**Background**

Orthopaedic teaching hospitals want help with knee replacement. A cutting guide has to stay on the planned plane while the surgeon saws. We need a surgery robot cart: a seven-axis, torque-sensing arm on a wheeled cart, which staff roll to the operating table and away again. A separate navigation station tracks the bones.

**Goals**

- Carry 7 kg at the tool flange at any reach.
- Put the flange at least 750 mm out from the arm's first axis, at every height from 700 to 950 mm above the floor.
- Turn any one axis, moved alone, at 80°/s or more.
- Hold its place after a stop or a mains failure. Then let the surgeon guide it off the patient by hand for at least 8 minutes without mains.
- Roll easily, and stand firm at the table on floors that aren't quite flat.

**Constraints**

- 60 carts a year.
- Floor space of the cart, without the arm, at most 900 mm wide and 1,000 mm long, with the wheels turned any way.
- At most 220 kg.
- A push handle 900 to 1,150 mm above the floor. With brakes on and the arm folded over the cart, a 400 N shove there in any horizontal direction must not tip it.
- Tool flange to ISO 9409-1-50-7-M6.
- Supply 230 V, 1,100 W; electrical safety to IEC 60601-1.
- Wiped down with disinfectant daily, and nothing on the arm for drapes to catch.
- The maker is a small builder of surgical equipment with a general machine shop. It can't have hardened moulds or press dies made, and two fitters assemble each cart.

# The design

**What the arm must hold**

Two limbs of 400 mm and 126 mm from wrist to flange give 926 mm from the shoulder. With the shoulder 1,112 mm above the floor, the flange reaches √(926² − 412²) = 829 mm out at 700 mm height, and 912 mm at 950 mm.

I estimate 16.3 kg of arm beyond the shoulder, centred 0.45 m out. Stretched level, the shoulder holds 7 × 9.81 × 0.926 + 16.3 × 9.81 × 0.45 = 136 N m. The elbow holds 7 × 9.81 × 0.526 + 8.8 × 9.81 × 0.26 = 59 N m. The wrist bend holds about 10 N m.

**Keeping a tall cart upright**

The shove sets the stance: 400 N × 1.016 m = 406 N m. A castor trails 33 mm, so the tipping line can lie that far inside its stem.

| Choice | Taken | Alternative | Why the alternative loses |
|---|---|---|---|
| Castors | on outriggers, 568 mm track | under the 496 mm body, 444 mm track | 190 kg × 9.81 × 0.189 m = 352 N m, so it tips |
| Feet | two, each stopped at 300 N | lift the rear off its castors | feet 230 mm apart leave about 0.155 m to the tipping line: 289 N m |
| Reduction at the shoulder | 160:1 | 100:1 | 1.4 N m × 100 × 0.65 = 91 N m, below 136 |
| Cables | through hollow joints | clipped outside | they catch drapes and can't be wiped clean |
| Links | cast hollow | milled from solid | a cutter can't reach round the bend into the neck |

The chosen track gives 190 × 9.81 × 0.251 = 468 N m. Four steel ballast plates add 18 kg; without them the figure falls to 423 N m. Forward, the tipping line is 72 mm ahead of axis 1 and I estimate the centre of mass 180 mm behind it, which gives about 470 N m.

The feet steady the cart on an uneven floor. They take 600 × 435 / 620 = 421 N off the rear castors, and leave about 430 N on them by estimate. The arm stretched forward with 7 kg takes about 136 / 0.62 = 219 N more. The rear therefore stays down on its braked castors. A 60 N switch in each foot is the arm's permit to run.

**One cartridge for every joint**

Each drive is a cartridge that is built and tested on the bench, then screwed into its link. Flange and hub take the link's weight and tilt into a crossed roller bearing. Only torque goes on, through the sensor, into a strain wave gear. In the large sensor the measuring tube is 22 mm across with a 12.6 mm bore: 176 N m gives 94 MPa of shear.

| Axes | Worst holding torque | Rated / peak | Motor and gear | Brake at the joint |
|---|---|---|---|---|
| 1, 2 | 136 N m (axis 2) | 140 / 176 N m | 1.4 N m, 160:1 | 320 N m |
| 3, 4, 5 | 59 N m | 75 / 110 N m | 0.75 N m, 160:1 | 160 N m |
| 6, 7 | 10 N m | 20 / 40 N m | 0.25 N m, 120:1 | 36 N m |

The slowest axes run at 98°/s, which is 98 / 6 × 160 = 2,613 rpm at the rotor. That is 9% over the motor's rated speed and needs field weakening; 80°/s doesn't.

The base turn's bearing, 60 x 90 x 13, takes the 136 N m as tilt. With 27.9 kg above it, it sees about 274 N + 2 × 136 N m / 0.0742 m = 3.9 kN against a rating of 24.3 kN.

**Getting a screwdriver into a closed arm**

At the shoulder and elbow the next link is screwed on from inside, through a hatch under a slanted cover. At the wrist bend the screws go in from outside, under a cover. At axes 1, 3 and 5 eight M4 screws enter sideways through the 35 mm gap. The joint is turned until each screw stands over a driver hole, and two band halves then close the gap. PTFE rings on foam fill the 0.8 mm running gaps, to keep disinfectant out.

**Materials and processes at 60 carts a year**

Without hardened tools, shapes come from foundry patterns, raised forming tools, printers and the machine shop.

| Pieces | Material | Process | What it asks of the shape |
|---|---|---|---|
| Arm base, links | aluminium A356 | sand casting, milling | cored hollows, 4.5 mm skins on links, flat machined seats |
| Drive housings, hubs, shafts | aluminium 7075-T6 | turning, drilling | fits kept concentric |
| Torque sensors | stainless 420 | turning, milling | pilots and measuring tube in one chucking |
| Floor plate, outrigger beams, ballast | steel S235 | laser cutting, tapping | flat plates of 20 and 25 mm |
| Frame | steel S235, 40 mm square tube | sawing, welding | four peelable shims level the arm afterward |
| Body shells | ABS V0 | vacuum forming, routing | 3° draft on the drafted sides |
| Link covers, nose | resin | printing, painting | blunt edges on the link covers |
| Outrigger covers, loom clamps | PETG | printing | open shapes that print without a mould |
| Push bar | stainless 304 tube | sawing, polishing | straight, held by two clamps |
| Slide rings, gaskets | PTFE, foam | laser cutting | flat |

Motors, gears, bearings, brakes, shaft seals, castors, foot actuators, controller and power units are bought.

**The handle**

The bar is a 25 x 2 mm tube. The worst push is at its end, 116.5 mm outside a clamp: 400 × 116.5 / 770 mm³ = 61 MPa, against a yield of about 205 MPa for stainless 304. There is 44.5 mm for fingers between bar and yoke.

**Power, stops and the loom**

An isolation transformer feeds a controller with a 48 V, 15 A drive bus and a 24 V supply backed by a battery. The loom, 7.2 mm thick, runs from board to board through 8.2 mm bushes. It is clamped over each board but the last, and twists over the whole length between clamps. Service loops let a drive be plugged in before it is seated.

In a stop the motors halt the arm, and the brakes shut after 0.3 s. Hand guiding without mains takes an estimated 185 W at full reach. The battery holds 25.6 V × 3 Ah = 77 Wh, and no case starts below half charge. Ten minutes uses 31 Wh of the remaining 38 Wh.

**Assembly and service**

1. Build and test the seven cartridges.
2. Bolt beams, feet and ballast to the floor plate, then the trays and the welded frame.
3. Fit most of the electrics through the open sides and slide the controller in from behind.
4. Shim and fit the mounting plate. Build the arm outward from its base, and add the wrist as a bench-built unit.
5. Fit shells, nose, push bar, door, outrigger covers and castors. Test brakes and stop circuit.

The controller comes out by the rear door alone.

**Check against the brief**

| Target | Verdict |
|---|---|
| 7 kg at any reach | to be tested: 136 of 140 N m with the load centred at the flange, a thin margin on estimated masses |
| 750 mm reach, 700 to 950 mm high | met, 829 mm at the worst height |
| 80°/s, one axis at a time | met, 98°/s at the slowest |
| Hold after a stop or mains failure | brakes exceed every holding torque; to be tested |
| 8 minutes without mains | 10 minutes at half charge by estimate; to be tested |
| Roll easily, stand firm on uneven floors | both to be tested |
| 900 x 1,000 mm | met, 794 x 846 mm with the castor pedals swung outward |
| 220 kg | 190 kg by estimate; to be weighed |
| Handle at 900 to 1,150 mm | met, 1,016 mm |
| 400 N shove | about 468 against 406 N m; to be tested |
| Tool flange | met: 63 mm spigot, 31.5 mm recess, seven M6 threads and a 6 mm pin hole on a 50 mm circle |
| 230 V, 1,100 W | 720 W of drives and 240 W at 24 V leave 140 W for losses; to be measured, and the drive bus limited further if they take more |
| IEC 60601-1 | to be tested |
| Wiping, drapes | no cable outside the arm; the twelve open wells over its cover screws can't be wiped and need plugs, which aren't in the model yet; sealing to be tested |
| 60 a year, no hard tools, two fitters | processes fit; assembly time to be tested |

These weak spots remain:

- A 7 kg tool whose weight lies more than about 60 mm ahead of the flange overloads the shoulder's continuous rating at full stretch. This stays open until the hospitals say where their heaviest tool's weight lies; farther out, it needs a stronger shoulder drive.
- The 15 A bus can't give all seven axes rated torque at top speed, so the controller slows them together.
- The wrist gears bear the last 3 of their 40 N m only in a stop.
- If the 48 V is lost, the brakes alone stop the arm, and the shoulder's gear takes an estimated 252 N m of its momentary 408. Its eight M4 mounting screws, at 3 kN each, then need a friction of 252 / (0.0565 × 8 × 3,000) = 0.19. A plain joint may give only 0.15, which would leave the rest to the dowel. The gear's fixed ring, on twelve M4 screws and without a dowel, needs 252 / (0.0375 × 12 × 3,000) = 0.19 too. A slip at either would move the arm over the patient, so both large drives have diamond-coated friction shims, 0.2 mm thick, under the mounting flange and between that ring and the gear housing, as on the drive's output side. The hold of both joints needs a test. So do the sensor's two joints on the output side, which have shims but no dowel: its eight M4 screws at the flange need 252 / (0.025 × 8 × 3,000) = 0.42, and its eight M5 screws at the flexspline must each give 252 / (0.015 × 8) = 2,100 N of friction. The elbow's gear takes an estimated 107 N m, which needs only 0.08 at the mounting flange and at the fixed ring, so the medium drives do without shims there.
- The arm's deflection under the saw isn't worked out, so it isn't shown that the guide stays on its plane. The stiffness of gears, sensors, links and cart must be summed against a limit that the hospitals have yet to give, and the deflection must be measured before any clinical use.

design.py (build123d, millimetres) builds the pieces and their assembly, and ends with product, the parts list, where each made piece names the folder of its shop programs. Its other words: bodies: what moves as one, the first standing still; joins: how the copies of a body hold; joints: a tree, each at 0 in the pose drawn; couples: gears, screws, belts and cables; cables: drawn only; order: each copy with the way it comes from, and how far; show: about six seconds of the product at work; carries: the load of its use; yearly: how many are made in a year; spec: the ratings, loads, sizes and flows of such a product; drives: what moves each axis; tools: tool points with their payload. Part 1 of 5:

FILE: design.py
"""Orthopaedic surgery robot: a seven-axis, torque-sensing arm on a wheeled cart."""

import math
from collections import defaultdict
from dataclasses import dataclass, replace
from functools import cache

from build123d import *


# ---------------------------------------------------------------- The arm's skeleton
SHOULDER_Z, BASE_TO_SHOULDER, LIMB, WRIST_TO_FLANGE = 1112, 340, 400, 126
POSE = (0, 18, 0, 112, 0, -40, 0)  # axes 1 to 7, from the upright arm
RANGES = (170, 120, 170, 120, 170, 120, 175)
SPEEDS = (98, 98, 100, 130, 140, 180, 180)
ARM_R = 68  # round ends of the links
BAND_GAP, BAND_T = 35, 3  # between two links at a rolling joint, and the band that closes it
NECK = (LIMB - BAND_GAP) / 2  # from a bending axis to its link's rolling end
BASE_Z = SHOULDER_Z - BASE_TO_SHOULDER
BASE_H = BASE_TO_SHOULDER - NECK - BAND_GAP
SEAM = 0.4  # half of the running gap at a bending joint
LINK_WALL, COVER_WALL, COVE_R = 4.5, 2.5, 2.5

# A link lies about its bending axis (Y), with X toward its rolling end.
# Each row is one section: inner point x, y; outer point x, y; half thickness.
LINK_ROWS = [
    (NECK, -68, NECK, 68, 68), (160, -67, 162, 70, 67), (135.5, -58, 142, 76, 64), (114, -36, 118, 85, 60),
    (92, -10, 86, 98, 57), (81, 1, 50, 110, 60), (75, 4.5, 10, 117, 63), (72, 5, -25, 112, 66),
    (70, 4.4, -50, 91, 67), (68.8, 3.2, -62, 62, 67.5), (68.2, 1.8, -67, 30, 68), (68, SEAM, -68, SEAM, 68)]
PADDLE_Y, PADDLE_R = 62, 49
FOREARM_ROWS = [
    (NECK, -68, NECK, 68, 68), (154, -66, 164, 68, 67), (132, -49, 144, 70, 64), (114, -6, 122, 74, 56),
    (96, 35, 100, 80, 46), (75, 58, 74, 87, 41), (60, 65, 44, 93, 43), (54, 66.5, 8, 95, 47),
    (51, 66, -28, 92, 49), (49.8, 65, -46, 83, 49), (49.2, 63.6, -49, 72, 49), (PADDLE_R, PADDLE_Y, -PADDLE_R, PADDLE_Y, PADDLE_R)]
WRIST_END, WRIST_R, WRIST_Y = 83, 52, PADDLE_Y - 2 * SEAM
WRIST_ROWS = [
    (WRIST_END, WRIST_R, WRIST_END, -WRIST_R, WRIST_R), (72, 53, 52, -59, 56), (64, 54, 14, -66, 61), (58, 55, -30, -67, 64),
    (54, 56, -68, -53, 65), (52, 57, -85, -24, 64), (50.6, 58, -77, 8, 60), (49.8, 59, -61, 34, 54),
    (49.3, 60, -52, 49, 51), (PADDLE_R, WRIST_Y, -PADDLE_R, WRIST_Y, PADDLE_R)]

# ---------------------------------------------------------------- The cart's outside
HALF_WIDTH, FRONT_Y, SEAM_Y = 248, -46, 110
REAR_Y, REAR_R = 460, 30
PLATE_Z, PLATE_T = 179, 20
FLOOR_Z = PLATE_Z + PLATE_T
SHELL_Z, LEDGE_Z, DIP_Z, CHEEK_Z = FLOOR_Z + 1, 822, 986, 1079
CREST_Y, DIP_HALF, DIP_R, EDGE_R = 380, 141, 50, 14
SHELL_T, SHELL_DRAFT = 3.5, 3
FACET_X, FACET_Y, CORNER_R = 145, -25, 22
BULGE_ROWS = [(190, 2, 130, 192), (300, 14, 108, 186), (420, 30, 72, 176), (540, 48, 34, 164), (600, 50, 26, 150), (660, 22, 22, 132), (720, 0, 20, 120), (840, 0, 20, 120)]  # z, depth, half width of crown and foot
NOSE_HALF, NOSE_FRONT, NOSE_WALL = 145, -140, 3.6
NOSE_ROWS = [(596, 34), (599, 23), (612, 14), (650, 6), (720, 1), (800, 0), (886, 0), (908, 7), (923, 22), (929, 44)]  # z, how far the wall stands in
NOSE_TOP = NOSE_ROWS[-1][0]
CASTOR_X, CASTOR_YS, CASTOR_H = 284, (-105, 515), 115
MIDDLE_Y = sum(CASTOR_YS) / 2
OUTRIGGER_TOP, OUTRIGGER_WALL, RAIL_X, RAIL_Y = 228, 3.6, 262, 60
OUTRIGGER_PLAN = [(131, RAIL_Y, 0), (131, -56, 0), (196, -56, 40), (252, -143, 22), (322, -143, 16), (322, -80, 30), (RAIL_X, -2, 50), (RAIL_X, RAIL_Y, 0)]  # x, y, corner radius
BAR_D, BAR_LENGTH, BAR_Y, BAR_Z = 25, 622, 540, 1016
FOOT_X, FOOT_Y = 115, 330

TOP, BOTTOM = (Align.CENTER, Align.CENTER, Align.MAX), (Align.CENTER, Align.CENTER, Align.MIN)
FLIP = Rot(180, 0, 0)


def tan(degrees):
    return math.tan(math.radians(degrees))


def polar(r, degrees):
    return r * math.cos(math.radians(degrees)), r * math.sin(math.radians(degrees))


def frame(origin, x, z):
    return Plane(origin, x_dir=x, z_dir=z).location


def blend(rows, steps, count):
    """Rows at even steps, on curves that pass through the given ones and never overshoot them."""
    rates = [[(v - u) / h for u, v in zip(a, b)] for a, b, h in zip(rows, rows[1:], steps)]
    slopes = [rates[0], *([2 * p * q / (p + q) if p * q > 0 else 0 for p, q in zip(a, b)] for a, b in zip(rates, rates[1:])), rates[-1]]
    out = []
    for i in range(count):
        s, k = i * sum(steps) / (count - 1), 0
        while k < len(steps) - 1 and s > steps[k]:
            s, k = s - steps[k], k + 1
        t, h = s / steps[k], steps[k]
        out.append([(1 + 2 * t) * (1 - t) ** 2 * a + t * (1 - t) ** 2 * h * p + t * t * (3 - 2 * t) * b + t * t * (t - 1) * h * q
                    for a, b, p, q in zip(rows[k], rows[k + 1], slopes[k], slopes[k + 1])])
    return out


def inward(points, wall):
    """A line of (u, v) points moved by wall to its left; the two ends move square to their own segments."""
    out = []
    for k, (u, v) in enumerate(points):
        (u0, v0), (u1, v1) = points[max(k - 1, 0)], points[min(k + 1, len(points) - 1)]
        run = math.hypot(u1 - u0, v1 - v0)
        out.append((u - wall * (v1 - v0) / run, v + wall * (u1 - u0) / run))
    return out


def rounded_outline(corners):
    """A face from corners (x, y, radius)."""
    with BuildSketch() as plan:
        with BuildLine():
            Polyline(*[c[:2] for c in corners], close=True)
        make_face()
        for x, y, radius in corners:
            if radius:
                fillet(plan.vertices().sort_by_distance((x, y, 0))[0], radius)
    face = plan.sketch.face()
    return face if face.normal_at().Z > 0 else -face


def halfspace(plane, size=1500):
    """All that lies on the side to which the plane looks."""
    return plane.location * Solid.make_box(size, size, size, Plane((-size / 2, -size / 2, 0)))


def rod(r, z0, z1, at=Location()):
    return at * Solid.make_cylinder(r, abs(z1 - z0), Plane((0, 0, min(z0, z1))))


def slab(x0, x1, y0, y1, z0, z1):
    return Solid.make_box(x1 - x0, y1 - y0, z1 - z0, Plane((x0, y0, z0)))


# ================================================================ Holes and turned outlines
FIT, SNUG, PRESS, BOND = 0.02, 0.005, 0.006, 0.025  # on the radius: a pilot's play, that of a pilot in the gear, a bearing's grip on its shaft, a glue line
PITCH = {2.5: 0.45, 3: 0.5, 4: 0.7, 5: 0.8, 6: 1, 8: 1.25, 10: 1.5, 12: 1.75}
CLEAR = {2.5: 2.9, 3: 3.4, 4: 4.5, 5: 5.5, 6: 6.6, 8: 9, 10: 11, 12: 13.5}
HEAD = {2.5: 4.5, 3: 5.5, 4: 7, 5: 8.5, 6: 10, 8: 13, 10: 16, 12: 18}  # ISO 4762
DOWEL_D, DOWEL_L, DOWEL_OUT, DOWEL_HOLE = 3, 8, 3, 2.98  # ISO 2338
INSERT_HOLE, INSERT_L = 5, 8  # M4 heat-set inserts
CLINCH = {3: (4.2, 6.3, 1.5), 4: (5.4, 7.9, 2), 6: (8.7, 11, 4)}  # self-clinching nuts: hole, body, height
SUNK_HEAD = 6.72  # ISO 10642 M3


@dataclass(frozen=True)
class Holes:
    """Like holes. Each place is a mouth, with z pointing out of the metal."""
    places: tuple
    d: float
    depth: float
    kind: str = "drill"  # or "tap", "ream"
    blind: bool = False
    sink: tuple = None  # a counterbore's diameter and depth
    cone: float = 0  # a countersink's diameter

    @property
    def drill_d(self):
        size = self.d - {"tap": PITCH.get(self.d), "ream": 0.2}.get(self.kind, 0)
        return round(size + 0.001, 1) if size > 2.5 else round(size, 2)

    @property
    def drill_depth(self):
        return self.depth + self.blind * {"tap": 2 * PITCH.get(self.d, 0), "ream": 1}.get(self.kind, 0)

    @property
    def seats(self):
        """Where the screws' heads bear."""
        return [p * Pos(0, 0, -self.sink[1] if self.sink else 0) for p in self.places]


def ring_of(r, count, z, start=0.0, up=True, at=Location()):
    return tuple(at * Pos(*polar(r, start + 360 * k / count), z) * (Location() if up else FLIP) for k in range(count))


def radial(r, count, z, start=0.0, at=Location()):
    return tuple(at * Rot(0, 0, start + 360 * k / count) * Pos(r, 0, z) * Rot(0, 90, 0) for k in range(count))


def spots(points, z, up=True, at=Location()):
    return tuple(at * Pos(x, y, z) * (Location() if up else FLIP) for x, y in points)


def corners(x, y, centre=(0, 0)):
    return [(centre[0] + a * x, centre[1] + b * y) for a, b in ((1, 1), (-1, 1), (-1, -1), (1, -1))]


def drill(*families, over=0.0):
    """Cuts families of holes from the part that is being built; over: how far they begin above their mouths."""
    for h in families:
        r, core = h.d / 2, h.drill_d / 2
        mouth = [(h.sink[0] / 2, over), (h.sink[0] / 2, -h.sink[1]), (r, -h.sink[1])] if h.sink else [(h.cone / 2, over), (r, r - h.cone / 2)] if h.cone else [(r, over)]
        line = [(0, over), *mouth, (r, -h.depth)]
        if h.blind and core < r:
            line += [(core, -h.depth), (core, -h.drill_depth)]
        line.append((0, -h.drill_depth - h.blind * core * tan(31)))
        cutter = Solid.revolve(Face(Wire.make_polygon([(u, 0, v) for u, v in line])), 360, Axis.Z)
        add([p * cutter for p in h.places], mode=Mode.SUBTRACT)


def chamfered(outline):
    """An outline of (r, z) and (r, z, chamfer) corners as plain points."""
    points = []
    for before, corner, after in zip(outline[-1:] + outline[:-1], outline, outline[1:] + outline[:1]):
        size = corner[2] if len(corner) > 2 else 0
        for other in (before, after) if size else (corner,):
            share = size / math.dist(corner[:2], other[:2]) if size else 0
            points.append(tuple(round(c + (o - c) * share, 4) for c, o in zip(corner[:2], other[:2])))
    return [p for p, q in zip(points, points[1:] + points[:1]) if p != q]


def turned(outline, *holes):
    """A piece revolved about Z, with its holes."""
    with BuildPart() as piece:
        with BuildSketch(Plane.XZ):
            Polygon(*chamfered(outline), align=None)
        revolve(axis=Axis.Z)
        drill(*holes)
    return piece.part


def sleeve(r0, r1, z0, z1, edge=0.0):
    return [(r0, z0, edge if r0 else 0), (r1, z0, edge), (r1, z1, edge), (r0, z1, edge if r0 else 0)]


def plate(outline, thickness, *holes, windows=()):
    """A flat piece on z = 0 from corners (x, y, radius)."""
    with BuildPart() as piece:
        with BuildSketch():
            add(rounded_outline(outline))
            for window in windows:
                add(rounded_outline(window), mode=Mode.SUBTRACT)
        extrude(amount=thickness)
        drill(*holes)
    return piece.part


def oblong(x, y, radius=0.0, centre=(0, 0)):
    return [(*p, radius) for p in corners(x, y, centre)]


# ================================================================ Sculpted skins
def limb(rows, wall=0.0, count=26):
    """A smooth link through oval sections that fan round its throat; with wall, the room inside it."""
    steps = [(math.dist(a[:2], b[:2]) + math.dist(a[2:4], b[2:4])) / 2 for a, b in zip(rows, rows[1:])]
    fine = blend(rows, steps, count)
    inner, outer = [r[:2] for r in fine], [r[2:4] for r in fine]
    if wall:
        hand = math.copysign(1, rows[0][1])
        inner, outer = inward(inner, hand * wall), inward(outer, -hand * wall)
        inner[0], outer[0] = (rows[0][0], rows[0][1] - hand * wall), (rows[0][2], rows[0][3] + hand * wall)
        inner[-1], outer[-1] = (rows[-1][0] - wall, rows[-1][1]), (rows[-1][2] + wall, rows[-1][3])
    sections = []
    for a, b, row in zip(inner, outer, fine):
        middle, half = (Vector(*a) + Vector(*b)) / 2, (Vector(*a) - Vector(*b)) / 2
        points = [middle + half * c + Vector(0, 0, (row[4] - wall) * s) for c, s in (polar(1, 22.5 * k) for k in range(17))]
        ways = [(Vector(0, 0, (row[4] - wall) * c) - half * s) * (math.pi / 8) for c, s in (polar(1, 22.5 * k) for k in range(17))]
        sections.append(Wire([Edge.make_spline(points[a:b + 1], [ways[a], ways[b]], parameters=list(range(b - a + 1)), scale=False) for a, b in ((0, 4), (4, 8), (8, 12), (12, 16))]))
    return Solid.make_loft(sections)


@cache
def link_skin(wall=0.0):
    return limb(LINK_ROWS, wall)


@cache
def forearm_skin(wall=0.0):
    return limb(FOREARM_ROWS, wall)


@cache
def wrist_skin(wall=0.0):
    return limb(WRIST_ROWS, wall, 22)


def front_y(x, depth, crown, foot):
    """The front shell's face: two facets that meet in a shallow bow, and the bulge under the nose."""
    bow = (FACET_Y - FRONT_Y) * (abs(x) / FACET_X) ** 2.4
    t = min(max((foot - abs(x)) / (foot - crown), 0), 1)
    return FRONT_Y + bow - depth * t * t * (3 - 2 * t)


@cache
def front_skin(wall=0.0):
    """The front shell as a solid, from below the floor plate's top to the ledge, reaching past its seam."""
    back, lean, corner = SEAM_Y + 20, SHELL_DRAFT, CORNER_R - wall
    x0 = HALF_WIDTH - CORNER_R + 9  # where the facet runs into the corner
    rows = blend(BULGE_ROWS, [b[0] - a[0] for a, b in zip(BULGE_ROWS, BULGE_ROWS[1:])], 20)
    y0, rise = front_y(x0, *rows[0][1:]), front_y(x0 + 0.5, *rows[0][1:]) - front_y(x0 - 0.5, *rows[0][1:])
    slant = math.degrees(math.atan(rise))
    centre = Vector(x0, y0) + Vector(*polar(CORNER_R, 90 + slant))
    centre += Vector(HALF_WIDTH - (SEAM_Y - centre.Y) * tan(lean) - CORNER_R / polar(1, lean)[0] - centre.X, 0)  # the side meets the seam at full width
    x0 = centre.X + polar(CORNER_R, slant - 90)[0]
    sections = []
    for k, (z, *bulge) in enumerate(rows):
        below, above = rows[max(k - 1, 0)], rows[min(k + 1, len(rows) - 1)]
        arc = [centre + Vector(*polar(corner, a), z) for a in (slant - 90, (slant - 90 - lean) / 2, -lean)]
        side = [arc[2], Vector(arc[2].X + (back - arc[2].Y) * tan(lean), back, z)]
        face = []
        for x in (x0 * j / 14 for j in range(-13, 14)):
            across = front_y(x + 0.5, *bulge) - front_y(x - 0.5, *bulge)
            up = (front_y(x, *above[1:]) - front_y(x, *below[1:])) / (above[0] - below[0])
            reach = wall * math.sqrt(1 + across**2 + up**2) / (1 + across**2)
            face.append(Vector(x - across * reach, front_y(x, *bulge) + reach, z))
        left = lambda points: [Vector(-p.X, p.Y, p.Z) for p in points[::-1]]
        ways = [Vector(*polar(x0 / 14 * math.hypot(1, rise), s * slant)) for s in (-1, 1)]
        sections.append(Wire([
            Edge.make_line(*left(side)), Edge.make_three_point_arc(*left(arc)),
            Edge.make_spline([left(arc)[2], *face, arc[0]], ways, parameters=list(range(29)), scale=False),
            Edge.make_three_point_arc(*arc), Edge.make_line(*side), Edge.make_line(side[1], left(side)[0])]))
    ledge = Plane((0, SEAM_Y, LEDGE_Z - wall), x_dir=(1, 0, 0), z_dir=(0, -tan(lean), 1))
    with BuildPart() as skin:
        add(Solid.make_loft(sections))
        add(halfspace(ledge), mode=Mode.SUBTRACT)
        rim = skin.faces().sort_by(Axis.Z)[-1].edges().sort_by(Axis.Y)[:-1]
        fillet(rim, EDGE_R + 2 - wall)
    return skin.part.solid()


@cache
def top_skin(wall=0.0):
    """The top shell as a solid: a slope that rises to two cheeks, with a dip between them; it reaches below its seam."""
    foot, lean = LEDGE_Z - 30, tan(SHELL_DRAFT)
    slope = Plane((0, SEAM_Y, LEDGE_Z), x_dir=(1, 0, 0), z_dir=(0, LEDGE_Z - CHEEK_Z, CREST_Y - SEAM_Y))
    half, rear, corner = (v + 30 * lean - wall for v in (HALF_WIDTH, REAR_Y, REAR_R))
    with BuildPart() as skin:
        with BuildSketch(Plane.XY.offset(foot)):
            add(rounded_outline([(-half, 0, 0), (half, 0, 0), (half, rear, corner), (-half, rear, corner)]))
        extrude(amount=CHEEK_Z - wall - foot, taper=SHELL_DRAFT)
        add(halfspace(slope.offset(-wall)), mode=Mode.SUBTRACT)
        low, flare = DIP_HALF - 3 + wall, 150 * lean
        with BuildSketch(Plane.XZ):
            add(rounded_outline([(-low, DIP_Z - wall, DIP_R + wall), (low, DIP_Z - wall, DIP_R + wall), (low + flare, DIP_Z + 150 - wall, 0), (-low - flare, DIP_Z + 150 - wall, 0)]))
        extrude(amount=-2 * REAR_Y, mode=Mode.SUBTRACT)
        sharp = [e for e in skin.edges() if e.bounding_box().max.Z > foot + 1 and len(near := [f for f in skin.faces() if e in f.edges()]) == 2
                 and near[0].normal_at(e @ 0.5).get_angle(near[1].normal_at(e @ 0.5)) > 10]
        fillet(sharp, EDGE_R - wall)
    return skin.part.solid()


@cache
def nose_skin(wall=0.0):
    """The nose as a solid, running back into the slope."""
    rows = blend(NOSE_ROWS, [math.dist(a, b) ** 0.7 for a, b in zip(NOSE_ROWS, NOSE_ROWS[1:])], 30)
    if wall:
        rows = inward(rows, wall)
        rows = [r for r in rows if NOSE_ROWS[0][0] + wall + 0.5 < r[0] < NOSE_TOP - wall - 0.5]
        rows = [(NOSE_ROWS[0][0] + wall, NOSE_ROWS[0][1] + 1), *rows, (NOSE_TOP - wall, NOSE_ROWS[-1][1] + 1)]
    sections = []
    for z, inset in rows:
        half, front, back = NOSE_HALF - inset, NOSE_FRONT + inset, CREST_Y + wall
        bow = [Vector(half * math.copysign(abs(c) ** 0.8, c), front * abs(s) ** 0.8, z) for c, s in (polar(1, a) for a in (0, 9, 22, 38, 52, 68, 81, 90, 99, 112, 128, 142, 158, 171))] + [Vector(-half, 0, z)]
        ends = [bow[-1], Vector(-half, back, z), Vector(half, back, z), bow[0]]
        ways = [Vector(0, front * 0.23 * s, 0) for s in (1, -1)]
        sections.append(Wire([Edge.make_spline(bow, ways, parameters=list(range(15)), scale=False), *(Edge.make_line(a, b) for a, b in zip(ends, ends[1:]))]))
    return Solid.make_loft(sections)


@cache
def outrigger_skin(wall=0.0):
    """The front right outrigger cover as a solid."""
    plan = rounded_outline([(x, y + 20 * (y == RAIL_Y), r) for x, y, r in OUTRIGGER_PLAN])
    with BuildPart() as skin:
        with BuildSketch(Plane.XY.offset(CASTOR_H - wall)):
            add(plan)
            if wall:
                offset(amount=-wall, kind=Kind.INTERSECTION)
        extrude(amount=OUTRIGGER_TOP - CASTOR_H)
        fillet(skin.edges().group_by(Axis.Z)[-1].sort_by(Axis.Y)[:-1], 9 - wall)
    return skin.part.solid()


# ---------------------------------------------------------------- Where the links stand
UPPER_ARM = Pos(0, 0, SHOULDER_Z) * Rot(POSE[1], 0, 0)
FOREARM = UPPER_ARM * Pos(0, 0, LIMB) * Rot(POSE[3], 0, 0)
HAND = FOREARM * Pos(0, 0, LIMB) * Rot(POSE[5], 0, 0)
DOWN, UP, AHEAD, BEHIND = (0, 0, -1), (0, 0, 1), (0, -1, 0), (0, 1, 0)
LINK_1 = frame((0, 0, SHOULDER_Z), DOWN, AHEAD)
LINK_2 = UPPER_ARM * frame((0, 0, 0), UP, AHEAD)
LINK_3 = UPPER_ARM * frame((0, 0, LIMB), DOWN, BEHIND)
LINK_4 = FOREARM * frame((0, 0, 0), UP, BEHIND)
LINK_5 = FOREARM * frame((0, 0, LIMB), DOWN, AHEAD)
LINK_6 = HAND * frame((0, 0, 0), UP, BEHIND)


# ================================================================ Joint drives
# A drive lies along Z with its output face on z = 0 and its board at the rear, toward -z.
# The link's weight and tilt go by output flange and hub into the crossed roller bearing; only torque goes on, through the sensor, into the flexspline.
TUBE_R, TUBE_NOSE_R, TUBE_BORE_R, SHAFT_BORE_R = 6, 5.5, 4.75, 6.5
REAR_BEARING, TUBE_BEARING = (10, 13.5, 4), (TUBE_R, 9, 4)  # 6704 and 6701: bore radius, outer radius, width
BRAKE_SEAT_R, BRAKE_FLATS, BRAKE_BORE_R = 11.5, 21, 16
CAP_T, CAP_SPIGOT, CAP_BOSS_R = 3, 1, 15.5
SHIM_T = 0.2  # friction shims from cup to sensor to flange to link, those of the large drive's fixed side, and the shim that sets the rotor's end play
# The gear's grease is shut in by three shaft seals (output, rotor, tube) and two O-rings; the faces that turn with rotor and output are set with flange sealant
TUBE_SEAL_R, TUBE_SEAL_T, WAVE_COLLAR, MOTOR_SPIGOT, LIP_GRIP = 8, 3, 2.5, 4, 0.15
ROTOR_SEAL_T, ROTOR_SEAL_SET, WAVE_HUB, LEDGE_T, BEARING_BOSS_T = 4, 0.4, 5, 0.8, 1.4  # the rotor's seal runs on the wave generator's hardened hub, and a ledge parts it from the front bearing
CORD, GLAND, CLAMP_RING_GAP = 1, 1.4, 0.1  # each O-ring is squeezed by 18% in a three-cornered gland with legs of this length
THIN_BUSH, THICK_BUSH, TUBE_BUSH, BUSH_COLLAR = (3.2, 4.5), (4.6, 6), (8.2, 9.3), 0.8  # bore and hole
STANDOFF_R, STANDOFF_L = 21.5, 5
MOTOR_MAGNET_R, OUTPUT_MAGNET_R, MAGNET_T, MAGNET_GAP = 17.25, 14.5, 2, 1.3  # the gap is from the board
POLE_PAIRS, MOTOR_POLE, OUTPUT_POLE, TRACKS_APART = 32, 1.5, 1.28, 3.6  # of each ring's master track; its nonius track lies inside it
MOTOR_CHIP_R, OUTPUT_CHIP_R = (POLE_PAIRS * pole / math.pi - TRACKS_APART / 2 for pole in (MOTOR_POLE, OUTPUT_POLE))
RING_SEAT_R, RING_LIP, RING_PILOT, RING_THREAD, RING_PITCH = 7, 0.8, 2.2, 2.5, 0.5  # the hub of the output's encoder ring screws onto the tube, M12 x 0.5
RING_SHIM_T, TUBE_PILOT, TUBE_THREAD = 0.7, 1.9, 3.3  # the shim under that hub is chosen last, within 0.6 either way, and sets the ring's air gap
RING_PILOT_R = TUBE_R - RING_PITCH / 2
BOARD_R, BOARD_BORE_R, BOARD_T = 29, 7.5, 1.6
MOTOR_LEAD_AT, BRAKE_LEAD_AT, PIGTAIL_AT, FEED_PLUG_AT, SENSOR_PLUG_AT = 60, 96, 180, 300, 24  # degrees round the drive
PAD_R, PLUG_R, TERMINAL_R, SENSOR_PLUG_R = 22.5, 23.5, 23.3, 22
PLUG_SIZE, TERMINAL_SIZE, SENSOR_PLUG_SIZE, BRAKE_PLUG_SIZE = (20, 6, 17), (10.5, 7.3, 8.5), (10.5, 3.4, 5.7), (6.8, 3.4, 5.7)  # mated: length, width, height
PLUG_MOUTH_R, PLUG_HEAD, TERMINAL_MOUTH_H = 17, (12, 8), 5  # the angled plug's cores leave its head (depth, height) toward the axis; the motor's leads enter from the rim
CLAMP_POST_L, LOOM_CLAMP_EAR, LOOM_CLAMP_T, LOOM_CLAMP_W, LOOM_D, LOOM_WAYS = 10, 3, 5, 7, 7.2, (0, -9.5)  # a clamp over each board grips the outgoing and the incoming loom
SENSOR_BORE_R, SENSOR_NOSE_R, SENSOR_SPIGOT, NECK_COVE, FOIL_T, GAUGE_HOLE = 6.3, 8, 2.5, 0.6, 0.6, 2
BOLTS, GEAR_BOLTS = 8, 12
STAGGER, DOWEL_AT = 180 / BOLTS, 90 / BOLTS  # degrees from the first bolt
ROLL_SPIGOT_R, ROLL_SPIGOT_L, BAND_SCREW_ATS = 40, 3, (3 * DOWEL_AT, 180 - 3 * DOWEL_AT)
DRIVER_WAY, DRIVER_WAY_ATS = 5.5, (180 + STAGGER, 180 + 3 * STAGGER)  # a rolling joint is turned until each of its link's screws stands over one of these two holes


@dataclass(frozen=True)
class Drive:
    """One size of joint drive. The defaults are those of axes 1 and 2."""
    name: str = "Large"
    frame: str = "Large"  # the size whose output flange, sensor, hub, bearings and clamp ring it shares
    rated: int = 140
    peak: int = 176
    ratio: int = 160
    screw: float = 4  # output flange, mounting flange
    light_screw: float = 3  # clamp ring, cap, wave generator
    rim_r: float = 50  # output flange
    rim_t: float = 9
    face_z: float = -SHIM_T  # under the link's friction shim
    link_bolt_r: float = 46
    well_r: float = 29.5
    web_z: float = -9  # the back of the flange's web
    boss_r: float = 33
    hub_bolt_r: float = 25
    sensor_plate: float = 4
    neck: tuple = (11, 6)  # the sensor's measuring tube: radius, length
    cup_bore_r: float = 10
    bearing: tuple = (30, 45, 13, 37.1)  # crossed rollers: bore radius, outer radius, width, rollers' radius
    bearing_z: float = -16
    seal: tuple = (40, 4)  # outer radius, width
    clamp_r: float = 52.5
    clamp_t: float = 5
    clamp_bolt_r: float = 48.5
    mount_z: float = -BAND_GAP
    mount_t: float = 6
    mount_r: float = 61.5
    mount_bolt_r: float = 56.5
    pilot_r: float = 50
    shell_r: float = 46
    floor_z: float = -36
    ledge_r: float = 41.8
    cup_r: float = 31.75
    cup_z: float = -28  # the flexspline's boss on the sensor
    cup_boss: tuple = (20, 5)  # radius, thickness
    cup_screw: float = 5
    cup_bolt_r: float = 15
    gear_l: float = 32
    gear_r: float = 42.5
    gear_t: float = 10
    gear_screw: float = 4
    gear_bolt_r: float = 37.5
    gear_grip: float = 6  # thread engaged in the motor housing
    wave_t: float = 3
    wave_bolt_r: float = 12
    front_bearing: tuple = (15, 18.5, 4)  # 6706
    wall_t: float = 10.5  # between gear and motor
    stator_r: float = 42.5
    gap_r: float = 31.5
    rotor_r: float = 25.5
    stack: float = 13
    overhang: float = 5.5  # end windings
    stator_rim: float = 2.2
    motor_r: float = 48.5
    cap_bolt_r: float = 45.5
    brake_r: float = 34
    brake_t: float = 10
    disc_r: float = 31
    lead_r: float = 37
    lead_d: float = 2
    bush: tuple = THICK_BUSH

    fixed_shim = property(lambda d: SHIM_T if d.name == "Large" else 0)  # under the mounting flange, and between circular spline and gear housing
    well_z = property(lambda d: d.face_z - d.screw)
    hub_z = property(lambda d: d.web_z - SHIM_T - d.sensor_plate)
    gauge_hole_r = property(lambda d: d.neck[0] + 2.5)
    bearing_back = property(lambda d: d.bearing_z - d.bearing[2])
    hub_back = property(lambda d: d.cup_z - d.cup_boss[1] + 1.5)
    gear_back = property(lambda d: d.cup_z - d.gear_l)
    shaft_z = property(lambda d: d.gear_back - WAVE_HUB)
    rotor_seal_z = property(lambda d: d.gear_back - ROTOR_SEAL_SET)
    front_bearing_z = property(lambda d: d.rotor_seal_z - ROTOR_SEAL_T - LEDGE_T - d.front_bearing[2])
    wall_back = property(lambda d: d.gear_back - d.wall_t)
    stack_z = property(lambda d: d.wall_back - 1 - d.overhang)
    winding_back = property(lambda d: d.stack_z - d.stack - d.overhang)
    brake_back = property(lambda d: d.winding_back - 1 - d.brake_t)
    cap_back = property(lambda d: d.brake_back - CAP_T)
    board_z = property(lambda d: d.cap_back - STANDOFF_L)
    rear_bearing_z = property(lambda d: d.cap_back + 1 + SHIM_T)
    seal_floor = property(lambda d: d.shaft_z - WAVE_COLLAR - 0.2 - TUBE_SEAL_T)
    magnet_z = property(lambda d: d.board_z + MAGNET_GAP)
    board_top = property(lambda d: d.board_z - BOARD_T)
    ring_z = property(lambda d: d.board_top - MAGNET_GAP - MAGNET_T)
    tube_back = property(lambda d: d.ring_z + RING_LIP + RING_SHIM_T)
    tube_length = property(lambda d: d.well_z - d.tube_back)
    clamp_z = property(lambda d: d.board_top - CLAMP_POST_L - LOOM_CLAMP_EAR)


# Rated torque is the lesser of the gear's average and what the motor gives past its seal and through it, at 65% (large, medium) or 70% (small).
# Peak torque is the controller's limit; the small gear bears its last 3 N m only in a stop.
# Axes 1, 2 and 5 reach their top speed by field weakening, 9% over the motor's rated speed at most.
LARGE = Drive()
MEDIUM = replace(
    LARGE, name="Medium", rated=75, peak=110, floor_z=-34, gear_l=17, gear_t=7, gear_grip=9, wall_t=5.5,
    stator_r=35, gap_r=25.5, rotor_r=20, stack=10, overhang=5, stator_rim=2, motor_r=41, cap_bolt_r=38, brake_r=29, disc_r=26, lead_r=31.5, lead_d=1.8)
SMALL = Drive(
    name="Small", frame="Small", rated=20, peak=40, ratio=120, screw=3, light_screw=2.5,
    rim_r=38, rim_t=6, face_z=0, link_bolt_r=34.5, well_r=20.2, web_z=-6, boss_r=22.5, hub_bolt_r=17, sensor_plate=3, neck=(7.5, 5.5), cup_bore_r=7.25,
    bearing=(20, 32.5, 10, 26), bearing_z=-12, seal=(28, 3), clamp_r=39, clamp_t=4, clamp_bolt_r=35.5,
    mount_z=-31, mount_t=5, mount_r=45.5, mount_bolt_r=42.5, pilot_r=35, shell_r=33, floor_z=-26, ledge_r=30,
    cup_r=21.6, cup_z=-21, cup_boss=(13.6, 4), cup_screw=3, cup_bolt_r=9.75, gear_l=13, gear_r=30, gear_t=5, gear_screw=3, gear_bolt_r=27, gear_grip=4,
    wave_t=2, wave_bolt_r=10.25, front_bearing=(12.5, 16, 4), wall_t=5.5,
    stator_r=25, gap_r=17.5, rotor_r=13, stack=8, overhang=4, stator_rim=1.6, motor_r=30.5, cap_bolt_r=27.7,
    brake_r=24, brake_t=8, disc_r=20.5, lead_r=22.3, lead_d=1.1, bush=THIN_BUSH)
DRIVES = (LARGE, LARGE, MEDIUM, MEDIUM, MEDIUM, SMALL, SMALL)
# The output flange of axes 1, 3 and 5 reaches out to the band, so that its screws pass the drive and go into the link from behind.
ROLLING = replace(LARGE, name="Rolling", rim_r=ARM_R - BAND_T - 2 * BOND, link_bolt_r=LARGE.mount_bolt_r)


def output_flange_outline(d):
    """Its recess centres the sensor and the hub, and its boss presses the bearing's inner ring."""
    bore, spigot = d.gauge_hole_r + GAUGE_HOLE, ROLL_SPIGOT_R - FIT / 2
    front = [(d.well_r, ROLL_SPIGOT_L, 0.3), (spigot, ROLL_SPIGOT_L, 0.5), (spigot, d.face_z)] if d is ROLLING else [(d.well_r, d.face_z, 0.3)]
    return [(bore, d.well_z, 0.3), (d.well_r, d.well_z), *front, (d.rim_r - FIT / 2, d.face_z, 0.5), (d.rim_r - FIT / 2, -d.rim_t, 0.3), (d.boss_r, -d.rim_t),
            (d.boss_r, d.bearing_z, 0.5), (d.bearing[0], d.bearing_z, 0.4), (d.bearing[0], d.web_z), (bore, d.web_z, 0.3)]


def output_flange_holes(d):
    rim = d.rim_t + d.face_z
    holes = dict(
        link=Holes(ring_of(d.link_bolt_r, BOLTS, d.face_z, STAGGER), d.screw, rim, "tap"),
        hub=Holes(ring_of(d.hub_bolt_r, BOLTS, d.well_z, STAGGER), CLEAR[d.screw], d.well_z - d.web_z),
        dowel=Holes(ring_of(d.link_bolt_r, 1, d.face_z, DOWEL_AT), DOWEL_HOLE, rim, "ream"))
    if d is ROLLING:
        holes |= dict(
            link=Holes(ring_of(d.link_bolt_r, BOLTS, -d.rim_t, STAGGER, up=False), CLEAR[d.screw], rim, sink=(HEAD[d.screw] + 1, d.screw)),
            ways=Holes(ring_of(d.mount_bolt_r, BOLTS, -d.rim_t, up=False), HEAD[d.screw] + 0.5, rim),  # the drive's own screws pass
            band=Holes(tuple(p for a in BAND_SCREW_ATS for p in radial(d.rim_r, 2, -d.rim_t / 2, a)), 3, 6, "tap", True))
    return holes


def make_output_flange(d):
    return turned(output_flange_outline(d), *output_flange_holes(d).values())


def sensor_outline(d, neck=True):
    """A spool: a plate under the output flange, the measuring tube, and a plate on the flexspline. Its nose holds the cable tube, whose shoulder stops on the step in its bore."""
    front, rear, seat, spigot = d.web_z - SHIM_T, d.cup_z + SHIM_T, d.bearing[0] - SNUG, d.cup_bore_r - SNUG
    (r, length), small = d.neck, d.cup_boss[0] - 0.4
    waist = [(r, d.hub_z, NECK_COVE), (r, d.hub_z - length, NECK_COVE), (small, d.hub_z - length)] if neck else [(small, d.hub_z)]
    return [(TUBE_NOSE_R + BOND, d.well_z, 0.3), (SENSOR_NOSE_R, d.well_z, 0.3), (SENSOR_NOSE_R, front), (seat, front, 0.4), (seat, d.hub_z, 0.2), *waist, (small, rear, 0.3),
            (spigot, rear), (spigot, rear - SENSOR_SPIGOT, 0.3), (SENSOR_BORE_R, rear - SENSOR_SPIGOT, 0.2), (SENSOR_BORE_R, d.hub_z), (TUBE_NOSE_R + BOND, d.hub_z, 0.2)]


def sensor_holes(d):
    front, rear = d.web_z - SHIM_T, d.cup_z + SHIM_T
    return dict(
        hub=Holes(ring_of(d.hub_bolt_r, BOLTS, front, STAGGER), CLEAR[d.screw], d.sensor_plate),
        lead=Holes(ring_of(d.gauge_hole_r, 1, front), GAUGE_HOLE, d.sensor_plate),
        cup=Holes(ring_of(d.cup_bolt_r, BOLTS, rear, up=False), d.cup_screw, d.hub_z - d.neck[1] - rear, "tap"))


def make_torque_sensor(d):
    return turned(sensor_outline(d), *sensor_holes(d).values())


def hub_outline(d):
    """It stands clear of the sensor's tube and of the cup. Its front face is skimmed to suit the measured bearing, so that the flange presses both the shim and the inner ring."""
    seat, bore = d.bearing[0] - SNUG, d.cup_boss[0] + 0.4
    return [(bore, d.hub_z, 0.3), (seat, d.hub_z, 0.4), (seat, d.bearing_back), (d.boss_r, d.bearing_back, 0.2), (d.boss_r, d.hub_back, 0.3), (bore, d.hub_back, 0.3)]


def hub_holes(d):
    return dict(flange=Holes(ring_of(d.hub_bolt_r, BOLTS, d.hub_z, STAGGER), d.screw, 3 * d.screw + 0.5, "tap", True))


def make_output_hub(d):
    return turned(hub_outline(d), *hub_holes(d).values())


def clamp_outline(d):
    """Its flange stands off the housing, so that the screws press the bearing's split ring shut."""
    face, top = d.bearing_z + 1 + CLAMP_RING_GAP, d.bearing_z + 1 + d.clamp_t
    lip, spigot = d.bearing[3] + 0.8, d.bearing[1] - FIT
    return [(d.seal[0], top, 0.5), (d.clamp_r, top, 0.3), (d.clamp_r, face, 0.3), (spigot, face), (spigot, d.bearing_z, 0.3),
            (lip, d.bearing_z, 0.2), (lip, top - d.seal[1], 0.2), (d.seal[0], top - d.seal[1])]


def clamp_holes(d):
    m = d.light_screw
    return dict(screws=Holes(ring_of(d.clamp_bolt_r, BOLTS, d.bearing_z + 1 + d.clamp_t, STAGGER), CLEAR[m], d.clamp_t, sink=(HEAD[m] + 0.5, m)))


def make_clamp_ring(d):
    return turned(clamp_outline(d), *clamp_holes(d).values())


def gear_housing_outline(d):
    top, flange, end, seat = d.bearing_z + 1, d.mount_z + d.mount_t, d.gear_back - MOTOR_SPIGOT, d.gear_back + d.gear_t + d.fixed_shim
    return [(d.bearing[1], top, GLAND - CLAMP_RING_GAP), (d.clamp_r, top, 0.3), (d.clamp_r, flange), (d.mount_r, flange, 0.3), (d.mount_r, d.mount_z + d.fixed_shim, 0.3),
            (d.pilot_r - FIT, d.mount_z + d.fixed_shim), (d.pilot_r - FIT, d.mount_z - 3, 0.5), (d.shell_r, d.mount_z - 3), (d.shell_r, end, 0.3), (d.gear_r, end, 0.4),
            (d.gear_r, seat), (d.cup_r + 1.5, seat, 0.3), (d.cup_r + 1.5, d.floor_z, 0.3), (d.ledge_r, d.floor_z), (d.ledge_r, d.bearing_back, 0.3), (d.bearing[1], d.bearing_back)]


def driver_ways(at, depth):
    return Holes(tuple(p for a in DRIVER_WAY_ATS for p in ring_of(ROLLING.link_bolt_r, 1, 0, a, at=at)), DRIVER_WAY, depth)


def gear_housing_holes(d):
    flange, thick = d.mount_z + d.mount_t, d.mount_t - d.fixed_shim
    return dict(
        mount=Holes(ring_of(d.mount_bolt_r, BOLTS, flange), CLEAR[d.screw], thick),
        clamp=Holes(ring_of(d.clamp_bolt_r, BOLTS, d.bearing_z + 1, STAGGER), d.light_screw, 7.5, "tap", True),
        gear=Holes(ring_of(d.gear_bolt_r, GEAR_BOLTS, d.floor_z), CLEAR[d.gear_screw], d.floor_z - d.gear_back - d.gear_t - d.fixed_shim),
        dowel=Holes(ring_of(d.mount_bolt_r, 1, flange, 2 * DOWEL_AT), DOWEL_HOLE, thick, "ream"),
        **({} if d is SMALL else {"driver": driver_ways(Pos(0, 0, flange), thick)}))


def make_gear_housing(d):
    return turned(gear_housing_outline(d), *gear_housing_holes(d).values())


def motor_housing_outline(d, recess=True):
    """Its wall holds the rotor's seal and the front bearing. Where these are longer than the wall is thick, a boss stands out inside the end windings."""
    front, back, rim, seat = d.gear_back, d.brake_back - CAP_SPIGOT, d.front_bearing[1], d.front_bearing[1] + SNUG
    bore, step, nose = d.stator_r + BOND, d.stator_r - d.stator_rim, d.gear_r - SNUG
    ledge, boss = d.front_bearing_z + d.front_bearing[2], min(d.wall_back, d.front_bearing_z)
    waist = [(nose, front - 13), (d.motor_r, front - 15)] if d.motor_r < d.gear_r else [(nose, front - MOTOR_SPIGOT - 0.5), (d.motor_r, front - MOTOR_SPIGOT - 0.5, 0.2)]
    wall = [(step, d.wall_back), (rim + BEARING_BOSS_T, d.wall_back), (rim + BEARING_BOSS_T, boss)] if recess and boss < d.wall_back else [(step, boss)]
    return [(d.cup_r + 1, front, 0.3), (nose, front, GLAND), *waist, (d.motor_r, back, 0.3), (bore, back, 0.4), (bore, d.stack_z), (step, d.stack_z, 0.2), *wall,
            (seat, boss, 0.3), (seat, ledge), (seat - 1.2, ledge), (seat - 1.2, ledge + LEDGE_T), (rim, ledge + LEDGE_T), (rim, front - 1, 0.4), (d.cup_r + 1, front - 1)]


def motor_housing_holes(d):
    return dict(
        gear=Holes(ring_of(d.gear_bolt_r, GEAR_BOLTS, d.gear_back), d.gear_screw, d.gear_grip + 1.5 * PITCH[d.gear_screw], "tap", True),
        cap=Holes(ring_of(d.cap_bolt_r, 4, d.brake_back - CAP_SPIGOT, 45, up=False), d.light_screw, 7, "tap", True))


def make_motor_housing(d):
    return turned(motor_housing_outline(d), *motor_housing_holes(d).values())


def shaft_outline(d):
    front, journal, rear, shoulder = d.shaft_z, d.front_bearing[0] + PRESS, REAR_BEARING[0] + PRESS, d.rear_bearing_z + REAR_BEARING[2]
    seat, pocket, floor, collar = d.rotor_r - BOND, TUBE_BEARING[1] - PRESS, d.magnet_z + TUBE_BEARING[2], min(d.wall_back - 1, d.front_bearing_z - 0.5)
    return [(SHAFT_BORE_R, d.seal_floor, 0.3), (TUBE_SEAL_R, d.seal_floor), (TUBE_SEAL_R, front, 0.3), (journal, front, 0.3), (journal, d.front_bearing_z), (journal + 0.9, d.front_bearing_z),
            (journal + 0.9, collar), (d.rotor_r + 1.5, collar, 0.3), (d.rotor_r + 1.5, d.stack_z, 0.2), (seat, d.stack_z), (seat, d.stack_z - d.stack, 0.5),
            (BRAKE_SEAT_R - FIT, d.stack_z - d.stack), (BRAKE_SEAT_R - FIT, shoulder, 0.4), (rear, shoulder), (rear, d.magnet_z, 0.3),
            (pocket, d.magnet_z, 0.3), (pocket, floor), (pocket - 1.2, floor), (pocket - 1.2, floor + 0.6), (SHAFT_BORE_R, floor + 0.6, 0.3)]


def shaft_holes(d):
    return dict(wave=Holes(ring_of(d.wave_bolt_r, 4, d.shaft_z, 45), d.light_screw, 2 * d.light_screw + 1, "tap", True))


def make_rotor_shaft(d):
    with BuildPart() as shaft:
        add(turned(shaft_outline(d), *shaft_holes(d).values()))
        with BuildSketch(Plane.XY.offset(d.winding_back - 1)):  # flats for the brake disc
            with GridLocations(0, BRAKE_FLATS + 6 - 2 * FIT, 1, 2):
                Rectangle(3 * BRAKE_SEAT_R, 6)
        extrude(amount=-d.brake_t, mode=Mode.SUBTRACT)
    return shaft.part


def cap_outline():
    """The cap's bore, bearing seat and boss, from the brake's face on z = 0."""
    seat, floor = REAR_BEARING[1] + SNUG, 1 - CAP_T
    top = floor + SHIM_T + REAR_BEARING[2]
    return [(seat - 1.2, -CAP_T, 0.2), (seat - 1.2, floor), (seat, floor), (seat, top, 0.3), (CAP_BOSS_R, top, 0.3), (CAP_BOSS_R, 0)]


def brake_cap_outline(d):
    return [*cap_outline(), (d.stator_r, 0, 0.3), (d.stator_r, -CAP_SPIGOT), (d.motor_r, -CAP_SPIGOT, 0.2), (d.motor_r, -CAP_T, 0.3)]


def brake_cap_holes(d):
    rear = lambda r, count, start: ring_of(r, count, -CAP_T, start, up=False)
    return dict(
        screws=Holes(rear(d.cap_bolt_r, 4, 45), CLEAR[d.light_screw], CAP_T - CAP_SPIGOT + 0.5),
        standoffs=Holes(rear(STANDOFF_R, 3, 0), CLEAR[2.5], CAP_T),
        motor=Holes(rear(d.lead_r, 1, MOTOR_LEAD_AT), d.bush[1], CAP_T),
        brake=Holes(rear(PAD_R, 1, BRAKE_LEAD_AT), THIN_BUSH[1], CAP_T))


def make_brake_cap(d):
    return turned(brake_cap_outline(d), *brake_cap_holes(d).values())


def tube_outline(d):
    """From its rear end: the pilot and the thread for the encoder hub, the ground shank for bearing and seal, then the shoulder and the nose for the sensor."""
    pilot, shank, shoulder = RING_PILOT_R - SNUG, TUBE_R - SNUG, d.hub_z - d.tube_back
    return [(TUBE_BORE_R, 0), (pilot, 0, 0.2), (pilot, TUBE_PILOT), (shank, TUBE_PILOT + shank - pilot), (shank, shoulder), (TUBE_NOSE_R, shoulder),
            (TUBE_NOSE_R, d.tube_length, 0.3), (TUBE_BORE_R, d.tube_length)]


def make_cable_tube(d):
    return turned(tube_outline(d))


def encoder_hub_outline(bore=TUBE_R):
    """From its rear face; the lip stops on a shim on the tube's end. bore: that of its thread."""
    front, seat = RING_LIP + RING_PILOT + RING_THREAD, RING_SEAT_R - BOND
    threaded = [(bore, front), (bore, front - RING_THREAD - 0.3), (RING_PILOT_R, front - RING_THREAD - 0.3)] if bore > RING_PILOT_R else [(bore, front, 0.2)]
    return [(TUBE_BORE_R, 0, 0.2), (seat, 0, 0.3), (seat, MAGNET_T), (RING_SEAT_R + 1, MAGNET_T), (RING_SEAT_R + 1, MAGNET_T + 0.8), (RING_SEAT_R, MAGNET_T + 0.8), (RING_SEAT_R, front, 0.2),
            *threaded, (RING_PILOT_R, RING_LIP), (TUBE_BORE_R, RING_LIP)]


def make_encoder_hub():
    return turned(encoder_hub_outline())


LOOM_CLAMP_X, LOOM_CLAMP_Y = polar(STANDOFF_R, 120)
LOOM_CLAMP_HOLES = Holes(spots([(0, s * LOOM_CLAMP_Y) for s in (1, -1)], LOOM_CLAMP_EAR), CLEAR[2.5], LOOM_CLAMP_EAR)


def make_loom_clamp():
    """One of two like halves, from their parting on z = 0; the looms are wrapped with silicone tape where it grips them."""
    with BuildPart() as clamp:
        add(plate(oblong(LOOM_CLAMP_W / 2, LOOM_CLAMP_Y + 3.5, 3), LOOM_CLAMP_EAR, LOOM_CLAMP_HOLES))
        Box(LOOM_CLAMP_W, 2 * (LOOM_CLAMP_Y - 3.5), LOOM_CLAMP_T, align=BOTTOM)
        r, half = LOOM_D / 2, LOOM_CLAMP_W / 2
        throat = turned([(0, -half), (r + 0.6, -half), (r, -1), (r, 1), (r + 0.6, half), (0, half)])
        add([Pos(0, y, 0) * Rot(0, 90, 0) * throat for y in LOOM_WAYS], mode=Mode.SUBTRACT)
    return clamp.part


BOARD_HOLES = Holes(ring_of(STANDOFF_R, 3, BOARD_T), 2.7, BOARD_T)
POWER_PINS, SIGNAL_PINS_AT, PHASE_PITCH = (-6.4, -2.8, 0.8), 5.5, 3.5
PLUG_HOLES = Holes(spots([(PLUG_R, -v) for v in POWER_PINS], BOARD_T, at=Rot(0, 0, -FEED_PLUG_AT)), 1.6, BOARD_T)
PIGTAIL_HOLES = Holes(spots([(PLUG_R, v) for v in POWER_PINS], BOARD_T, at=Rot(0, 0, -PIGTAIL_AT)), 2.2, BOARD_T)  # the outgoing loom is soldered in
PHASE_HOLES = Holes(spots([(TERMINAL_R, k * PHASE_PITCH) for k in (-1, 0, 1)], BOARD_T, at=Rot(0, 0, -MOTOR_LEAD_AT)), 1.3, BOARD_T)


def make_joint_board():
    """It lies face down in its drive."""
    return turned(sleeve(BOARD_BORE_R, BOARD_R, 0, BOARD_T), BOARD_HOLES, PLUG_HOLES, PIGTAIL_HOLES, PHASE_HOLES)


# ---------------------------------------------------------------- Bought parts of the drives
def make_roller_outer_ring(d):
    _, outer, width, pitch = d.bearing
    half, middle = width * 0.27, width / 2
    return turned([(pitch + 0.25, 0), (outer, 0, 0.6), (outer, width, 0.6), (pitch + 0.25, width), (pitch + 0.25, middle + half - 0.2), (pitch + half + 0.05, middle), (pitch + 0.25, middle - half + 0.2)])

def make_roller_inner_ring(d):
    bore, _, width, pitch = d.bearing
    half, middle = width * 0.27, width / 2
    return turned([(bore, 0, 0.6), (pitch - 0.25, 0), (pitch - 0.25, middle - half), (pitch, middle - half), (pitch + half, middle),
                   (pitch, middle + half), (pitch - 0.25, middle + half), (pitch - 0.25, width), (bore, width, 0.6)])


def make_ball_ring(bearing, outer):
    bore, rim, width = bearing
    split = bore + (rim - bore) * 0.33
    race = lambda r: [(r, width / 2 - 1), (r + 1, width / 2), (r, width / 2 + 1)]
    return turned([(split + 0.03, 0.3), (rim - 1.4, 0.3), (rim - 1.1, 0), (rim, 0, 0.3), (rim, width, 0.3), (rim - 1.1, width), (rim - 1.4, width - 0.3), (split + 0.03, width - 0.3),
                   *race(split + 0.03)[::-1]] if outer else [(bore, 0, 0.3), (split, 0), *race(split), (split, width), (bore, width, 0.3)])


def make_lip_seal(shaft, rim, width):
    """Its lip is drawn as moulded, a little smaller than the shaft."""
    lip, back = shaft - LIP_GRIP, shaft + (rim - shaft) / 4
    return turned([(rim, 0, 0.3), (rim, width, 0.3), (back, width), (lip, width * 0.4), (lip, width * 0.2), (back, width * 0.2),
                   (back + (rim - shaft) / 8, width - 1), (rim - (rim - shaft) / 4, width - 1), (rim - (rim - shaft) / 4, 0)])


def glands(d):
    """The middle of each O-ring's cord, as radius and height: round the clamp ring's spigot, and before the motor housing's nose."""
    inside = GLAND * (1 - math.sqrt(0.5))
    return {"clamp": (d.bearing[1] + inside, d.bearing_z + 1 + CLAMP_RING_GAP - inside), "motor": (d.gear_r - inside, d.gear_back - inside)}


def o_ring_bore(d, gland):
    return round(2 * glands(d)[gland][0] - CORD)


def make_o_ring(d, gland):
    with BuildPart() as ring:
        Torus((o_ring_bore(d, gland) + CORD) / 2, CORD / 2)
    return ring.part


def make_link_shim(d):
    return turned(sleeve(d.link_bolt_r - 4, min(d.link_bolt_r + 4, d.rim_r - 0.6), 0, SHIM_T), Holes(ring_of(d.link_bolt_r, BOLTS, SHIM_T, STAGGER), CLEAR[d.screw], SHIM_T),
                  Holes(ring_of(d.link_bolt_r, 1, SHIM_T, DOWEL_AT), DOWEL_D + 0.2, SHIM_T))


def make_mount_shim(d):
    """It lies under the mounting flange; the drivers for a rolling joint's screws pass it."""
    return turned(sleeve(d.mount_bolt_r - 4, d.mount_bolt_r + 4, 0, SHIM_T), Holes(ring_of(d.mount_bolt_r, BOLTS, SHIM_T), CLEAR[d.screw], SHIM_T),
                  Holes(ring_of(d.mount_bolt_r, 1, SHIM_T, 2 * DOWEL_AT), DOWEL_D + 0.2, SHIM_T), driver_ways(Pos(0, 0, SHIM_T), SHIM_T))


def make_gear_shim(d):
    """It lies between the circular spline and the gear housing."""
    return turned(sleeve(d.cup_r + 1.9, d.gear_r - 0.5, 0, SHIM_T), Holes(ring_of(d.gear_bolt_r, GEAR_BOLTS, SHIM_T), CLEAR[d.gear_screw], SHIM_T))


def make_sensor_shim(d):
    return turned(sleeve(d.hub_bolt_r - 4, d.bearing[0] - 0.3, 0, SHIM_T), Holes(ring_of(d.hub_bolt_r, BOLTS, SHIM_T, STAGGER), CLEAR[d.screw], SHIM_T))


def make_cup_shim(d):
    return turned(sleeve(d.cup_bore_r + 0.1, d.cup_boss[0] - 0.7, 0, SHIM_T), Holes(ring_of(d.cup_bolt_r, BOLTS, SHIM_T), CLEAR[d.cup_screw], SHIM_T))


def make_bearing_shim():
    return turned(sleeve(REAR_BEARING[1] - 1.5, REAR_BEARING[1] - 0.05, 0, SHIM_T))


def make_encoder_shim():
    return turned(sleeve(TUBE_BORE_R, RING_PILOT_R - 0.05, 0, RING_SHIM_T))


def make_bush(bore, hole):
    """A collared bush that keeps leads off the edge of a hole."""
    shank, collar = hole / 2 - BOND, hole / 2 + 0.7
    return turned([(bore / 2, -CAP_T, 0.2), (shank, -CAP_T, 0.2), (shank, 0), (collar, 0), (collar, BUSH_COLLAR, 0.2), (bore / 2, BUSH_COLLAR, 0.3)])


def make_circular_spline(d):
    return turned(sleeve(d.cup_r + 0.05, d.gear_r - SNUG, d.gear_back, d.gear_back + d.gear_t, 0.2),
                  Holes(ring_of(d.gear_bolt_r, GEAR_BOLTS, d.gear_back + d.gear_t), CLEAR[d.gear_screw], d.gear_t))


def cup_holes(d):
    return Holes(ring_of(d.cup_bolt_r, BOLTS, d.cup_z - d.cup_boss[1], up=False), CLEAR[d.cup_screw], d.cup_boss[1])


def make_flexspline(d):
    boss, inside, bore, skin = d.cup_boss[0], d.cup_z - d.cup_boss[1], d.cup_bore_r, 0.6
    return turned([(bore, d.cup_z), (boss, d.cup_z, 0.4), (boss, inside + skin), (d.cup_r, inside + skin, 0.8), (d.cup_r, d.gear_back + 0.2),
                   (d.cup_r - skin, d.gear_back + 0.2), (d.cup_r - skin, inside, 0.45), (bore, inside)], cup_holes(d))


def wave_holes(d):
    return Holes(ring_of(d.wave_bolt_r, 4, d.gear_back + d.wave_t, 45), CLEAR[d.light_screw], d.wave_t + WAVE_HUB)


def make_wave_generator(d):
    z, rim, hub, collar = d.gear_back, d.cup_r - 0.65, d.front_bearing[0], TUBE_SEAL_R - SNUG / 2
    return turned([(SHAFT_BORE_R, d.shaft_z - WAVE_COLLAR), (collar, d.shaft_z - WAVE_COLLAR, 0.3), (collar, d.shaft_z), (hub, d.shaft_z, 0.5), (hub, z), (rim, z, 0.4), (rim, z + d.gear_t, 0.5),
                   (d.cup_boss[0] + 1, z + d.gear_t), (d.cup_boss[0] + 1, z + d.wave_t), (SHAFT_BORE_R, z + d.wave_t, 0.3)], wave_holes(d))


def make_stator(d):
    front, back, coil, bore = d.stack_z, d.stack_z - d.stack, d.stator_r - d.stator_rim - 1, d.gap_r + 0.8
    return turned([(d.gap_r, front), (bore, front), (bore, front + d.overhang, 1), (coil, front + d.overhang, 1), (coil, front), (d.stator_r, front, 0.3), (d.stator_r, back, 0.3),
                   (coil + 1, back), (coil + 1, d.winding_back, 0.5), (bore, d.winding_back, 1), (bore, back), (d.gap_r, back)])


def make_rotor(d):
    return turned(sleeve(d.rotor_r, d.gap_r - 0.6, d.stack_z - d.stack, d.stack_z, 0.3))


BRAKE_THREADS = Holes(ring_of(STANDOFF_R, 3, 0, up=False), 2.5, 4, "tap")
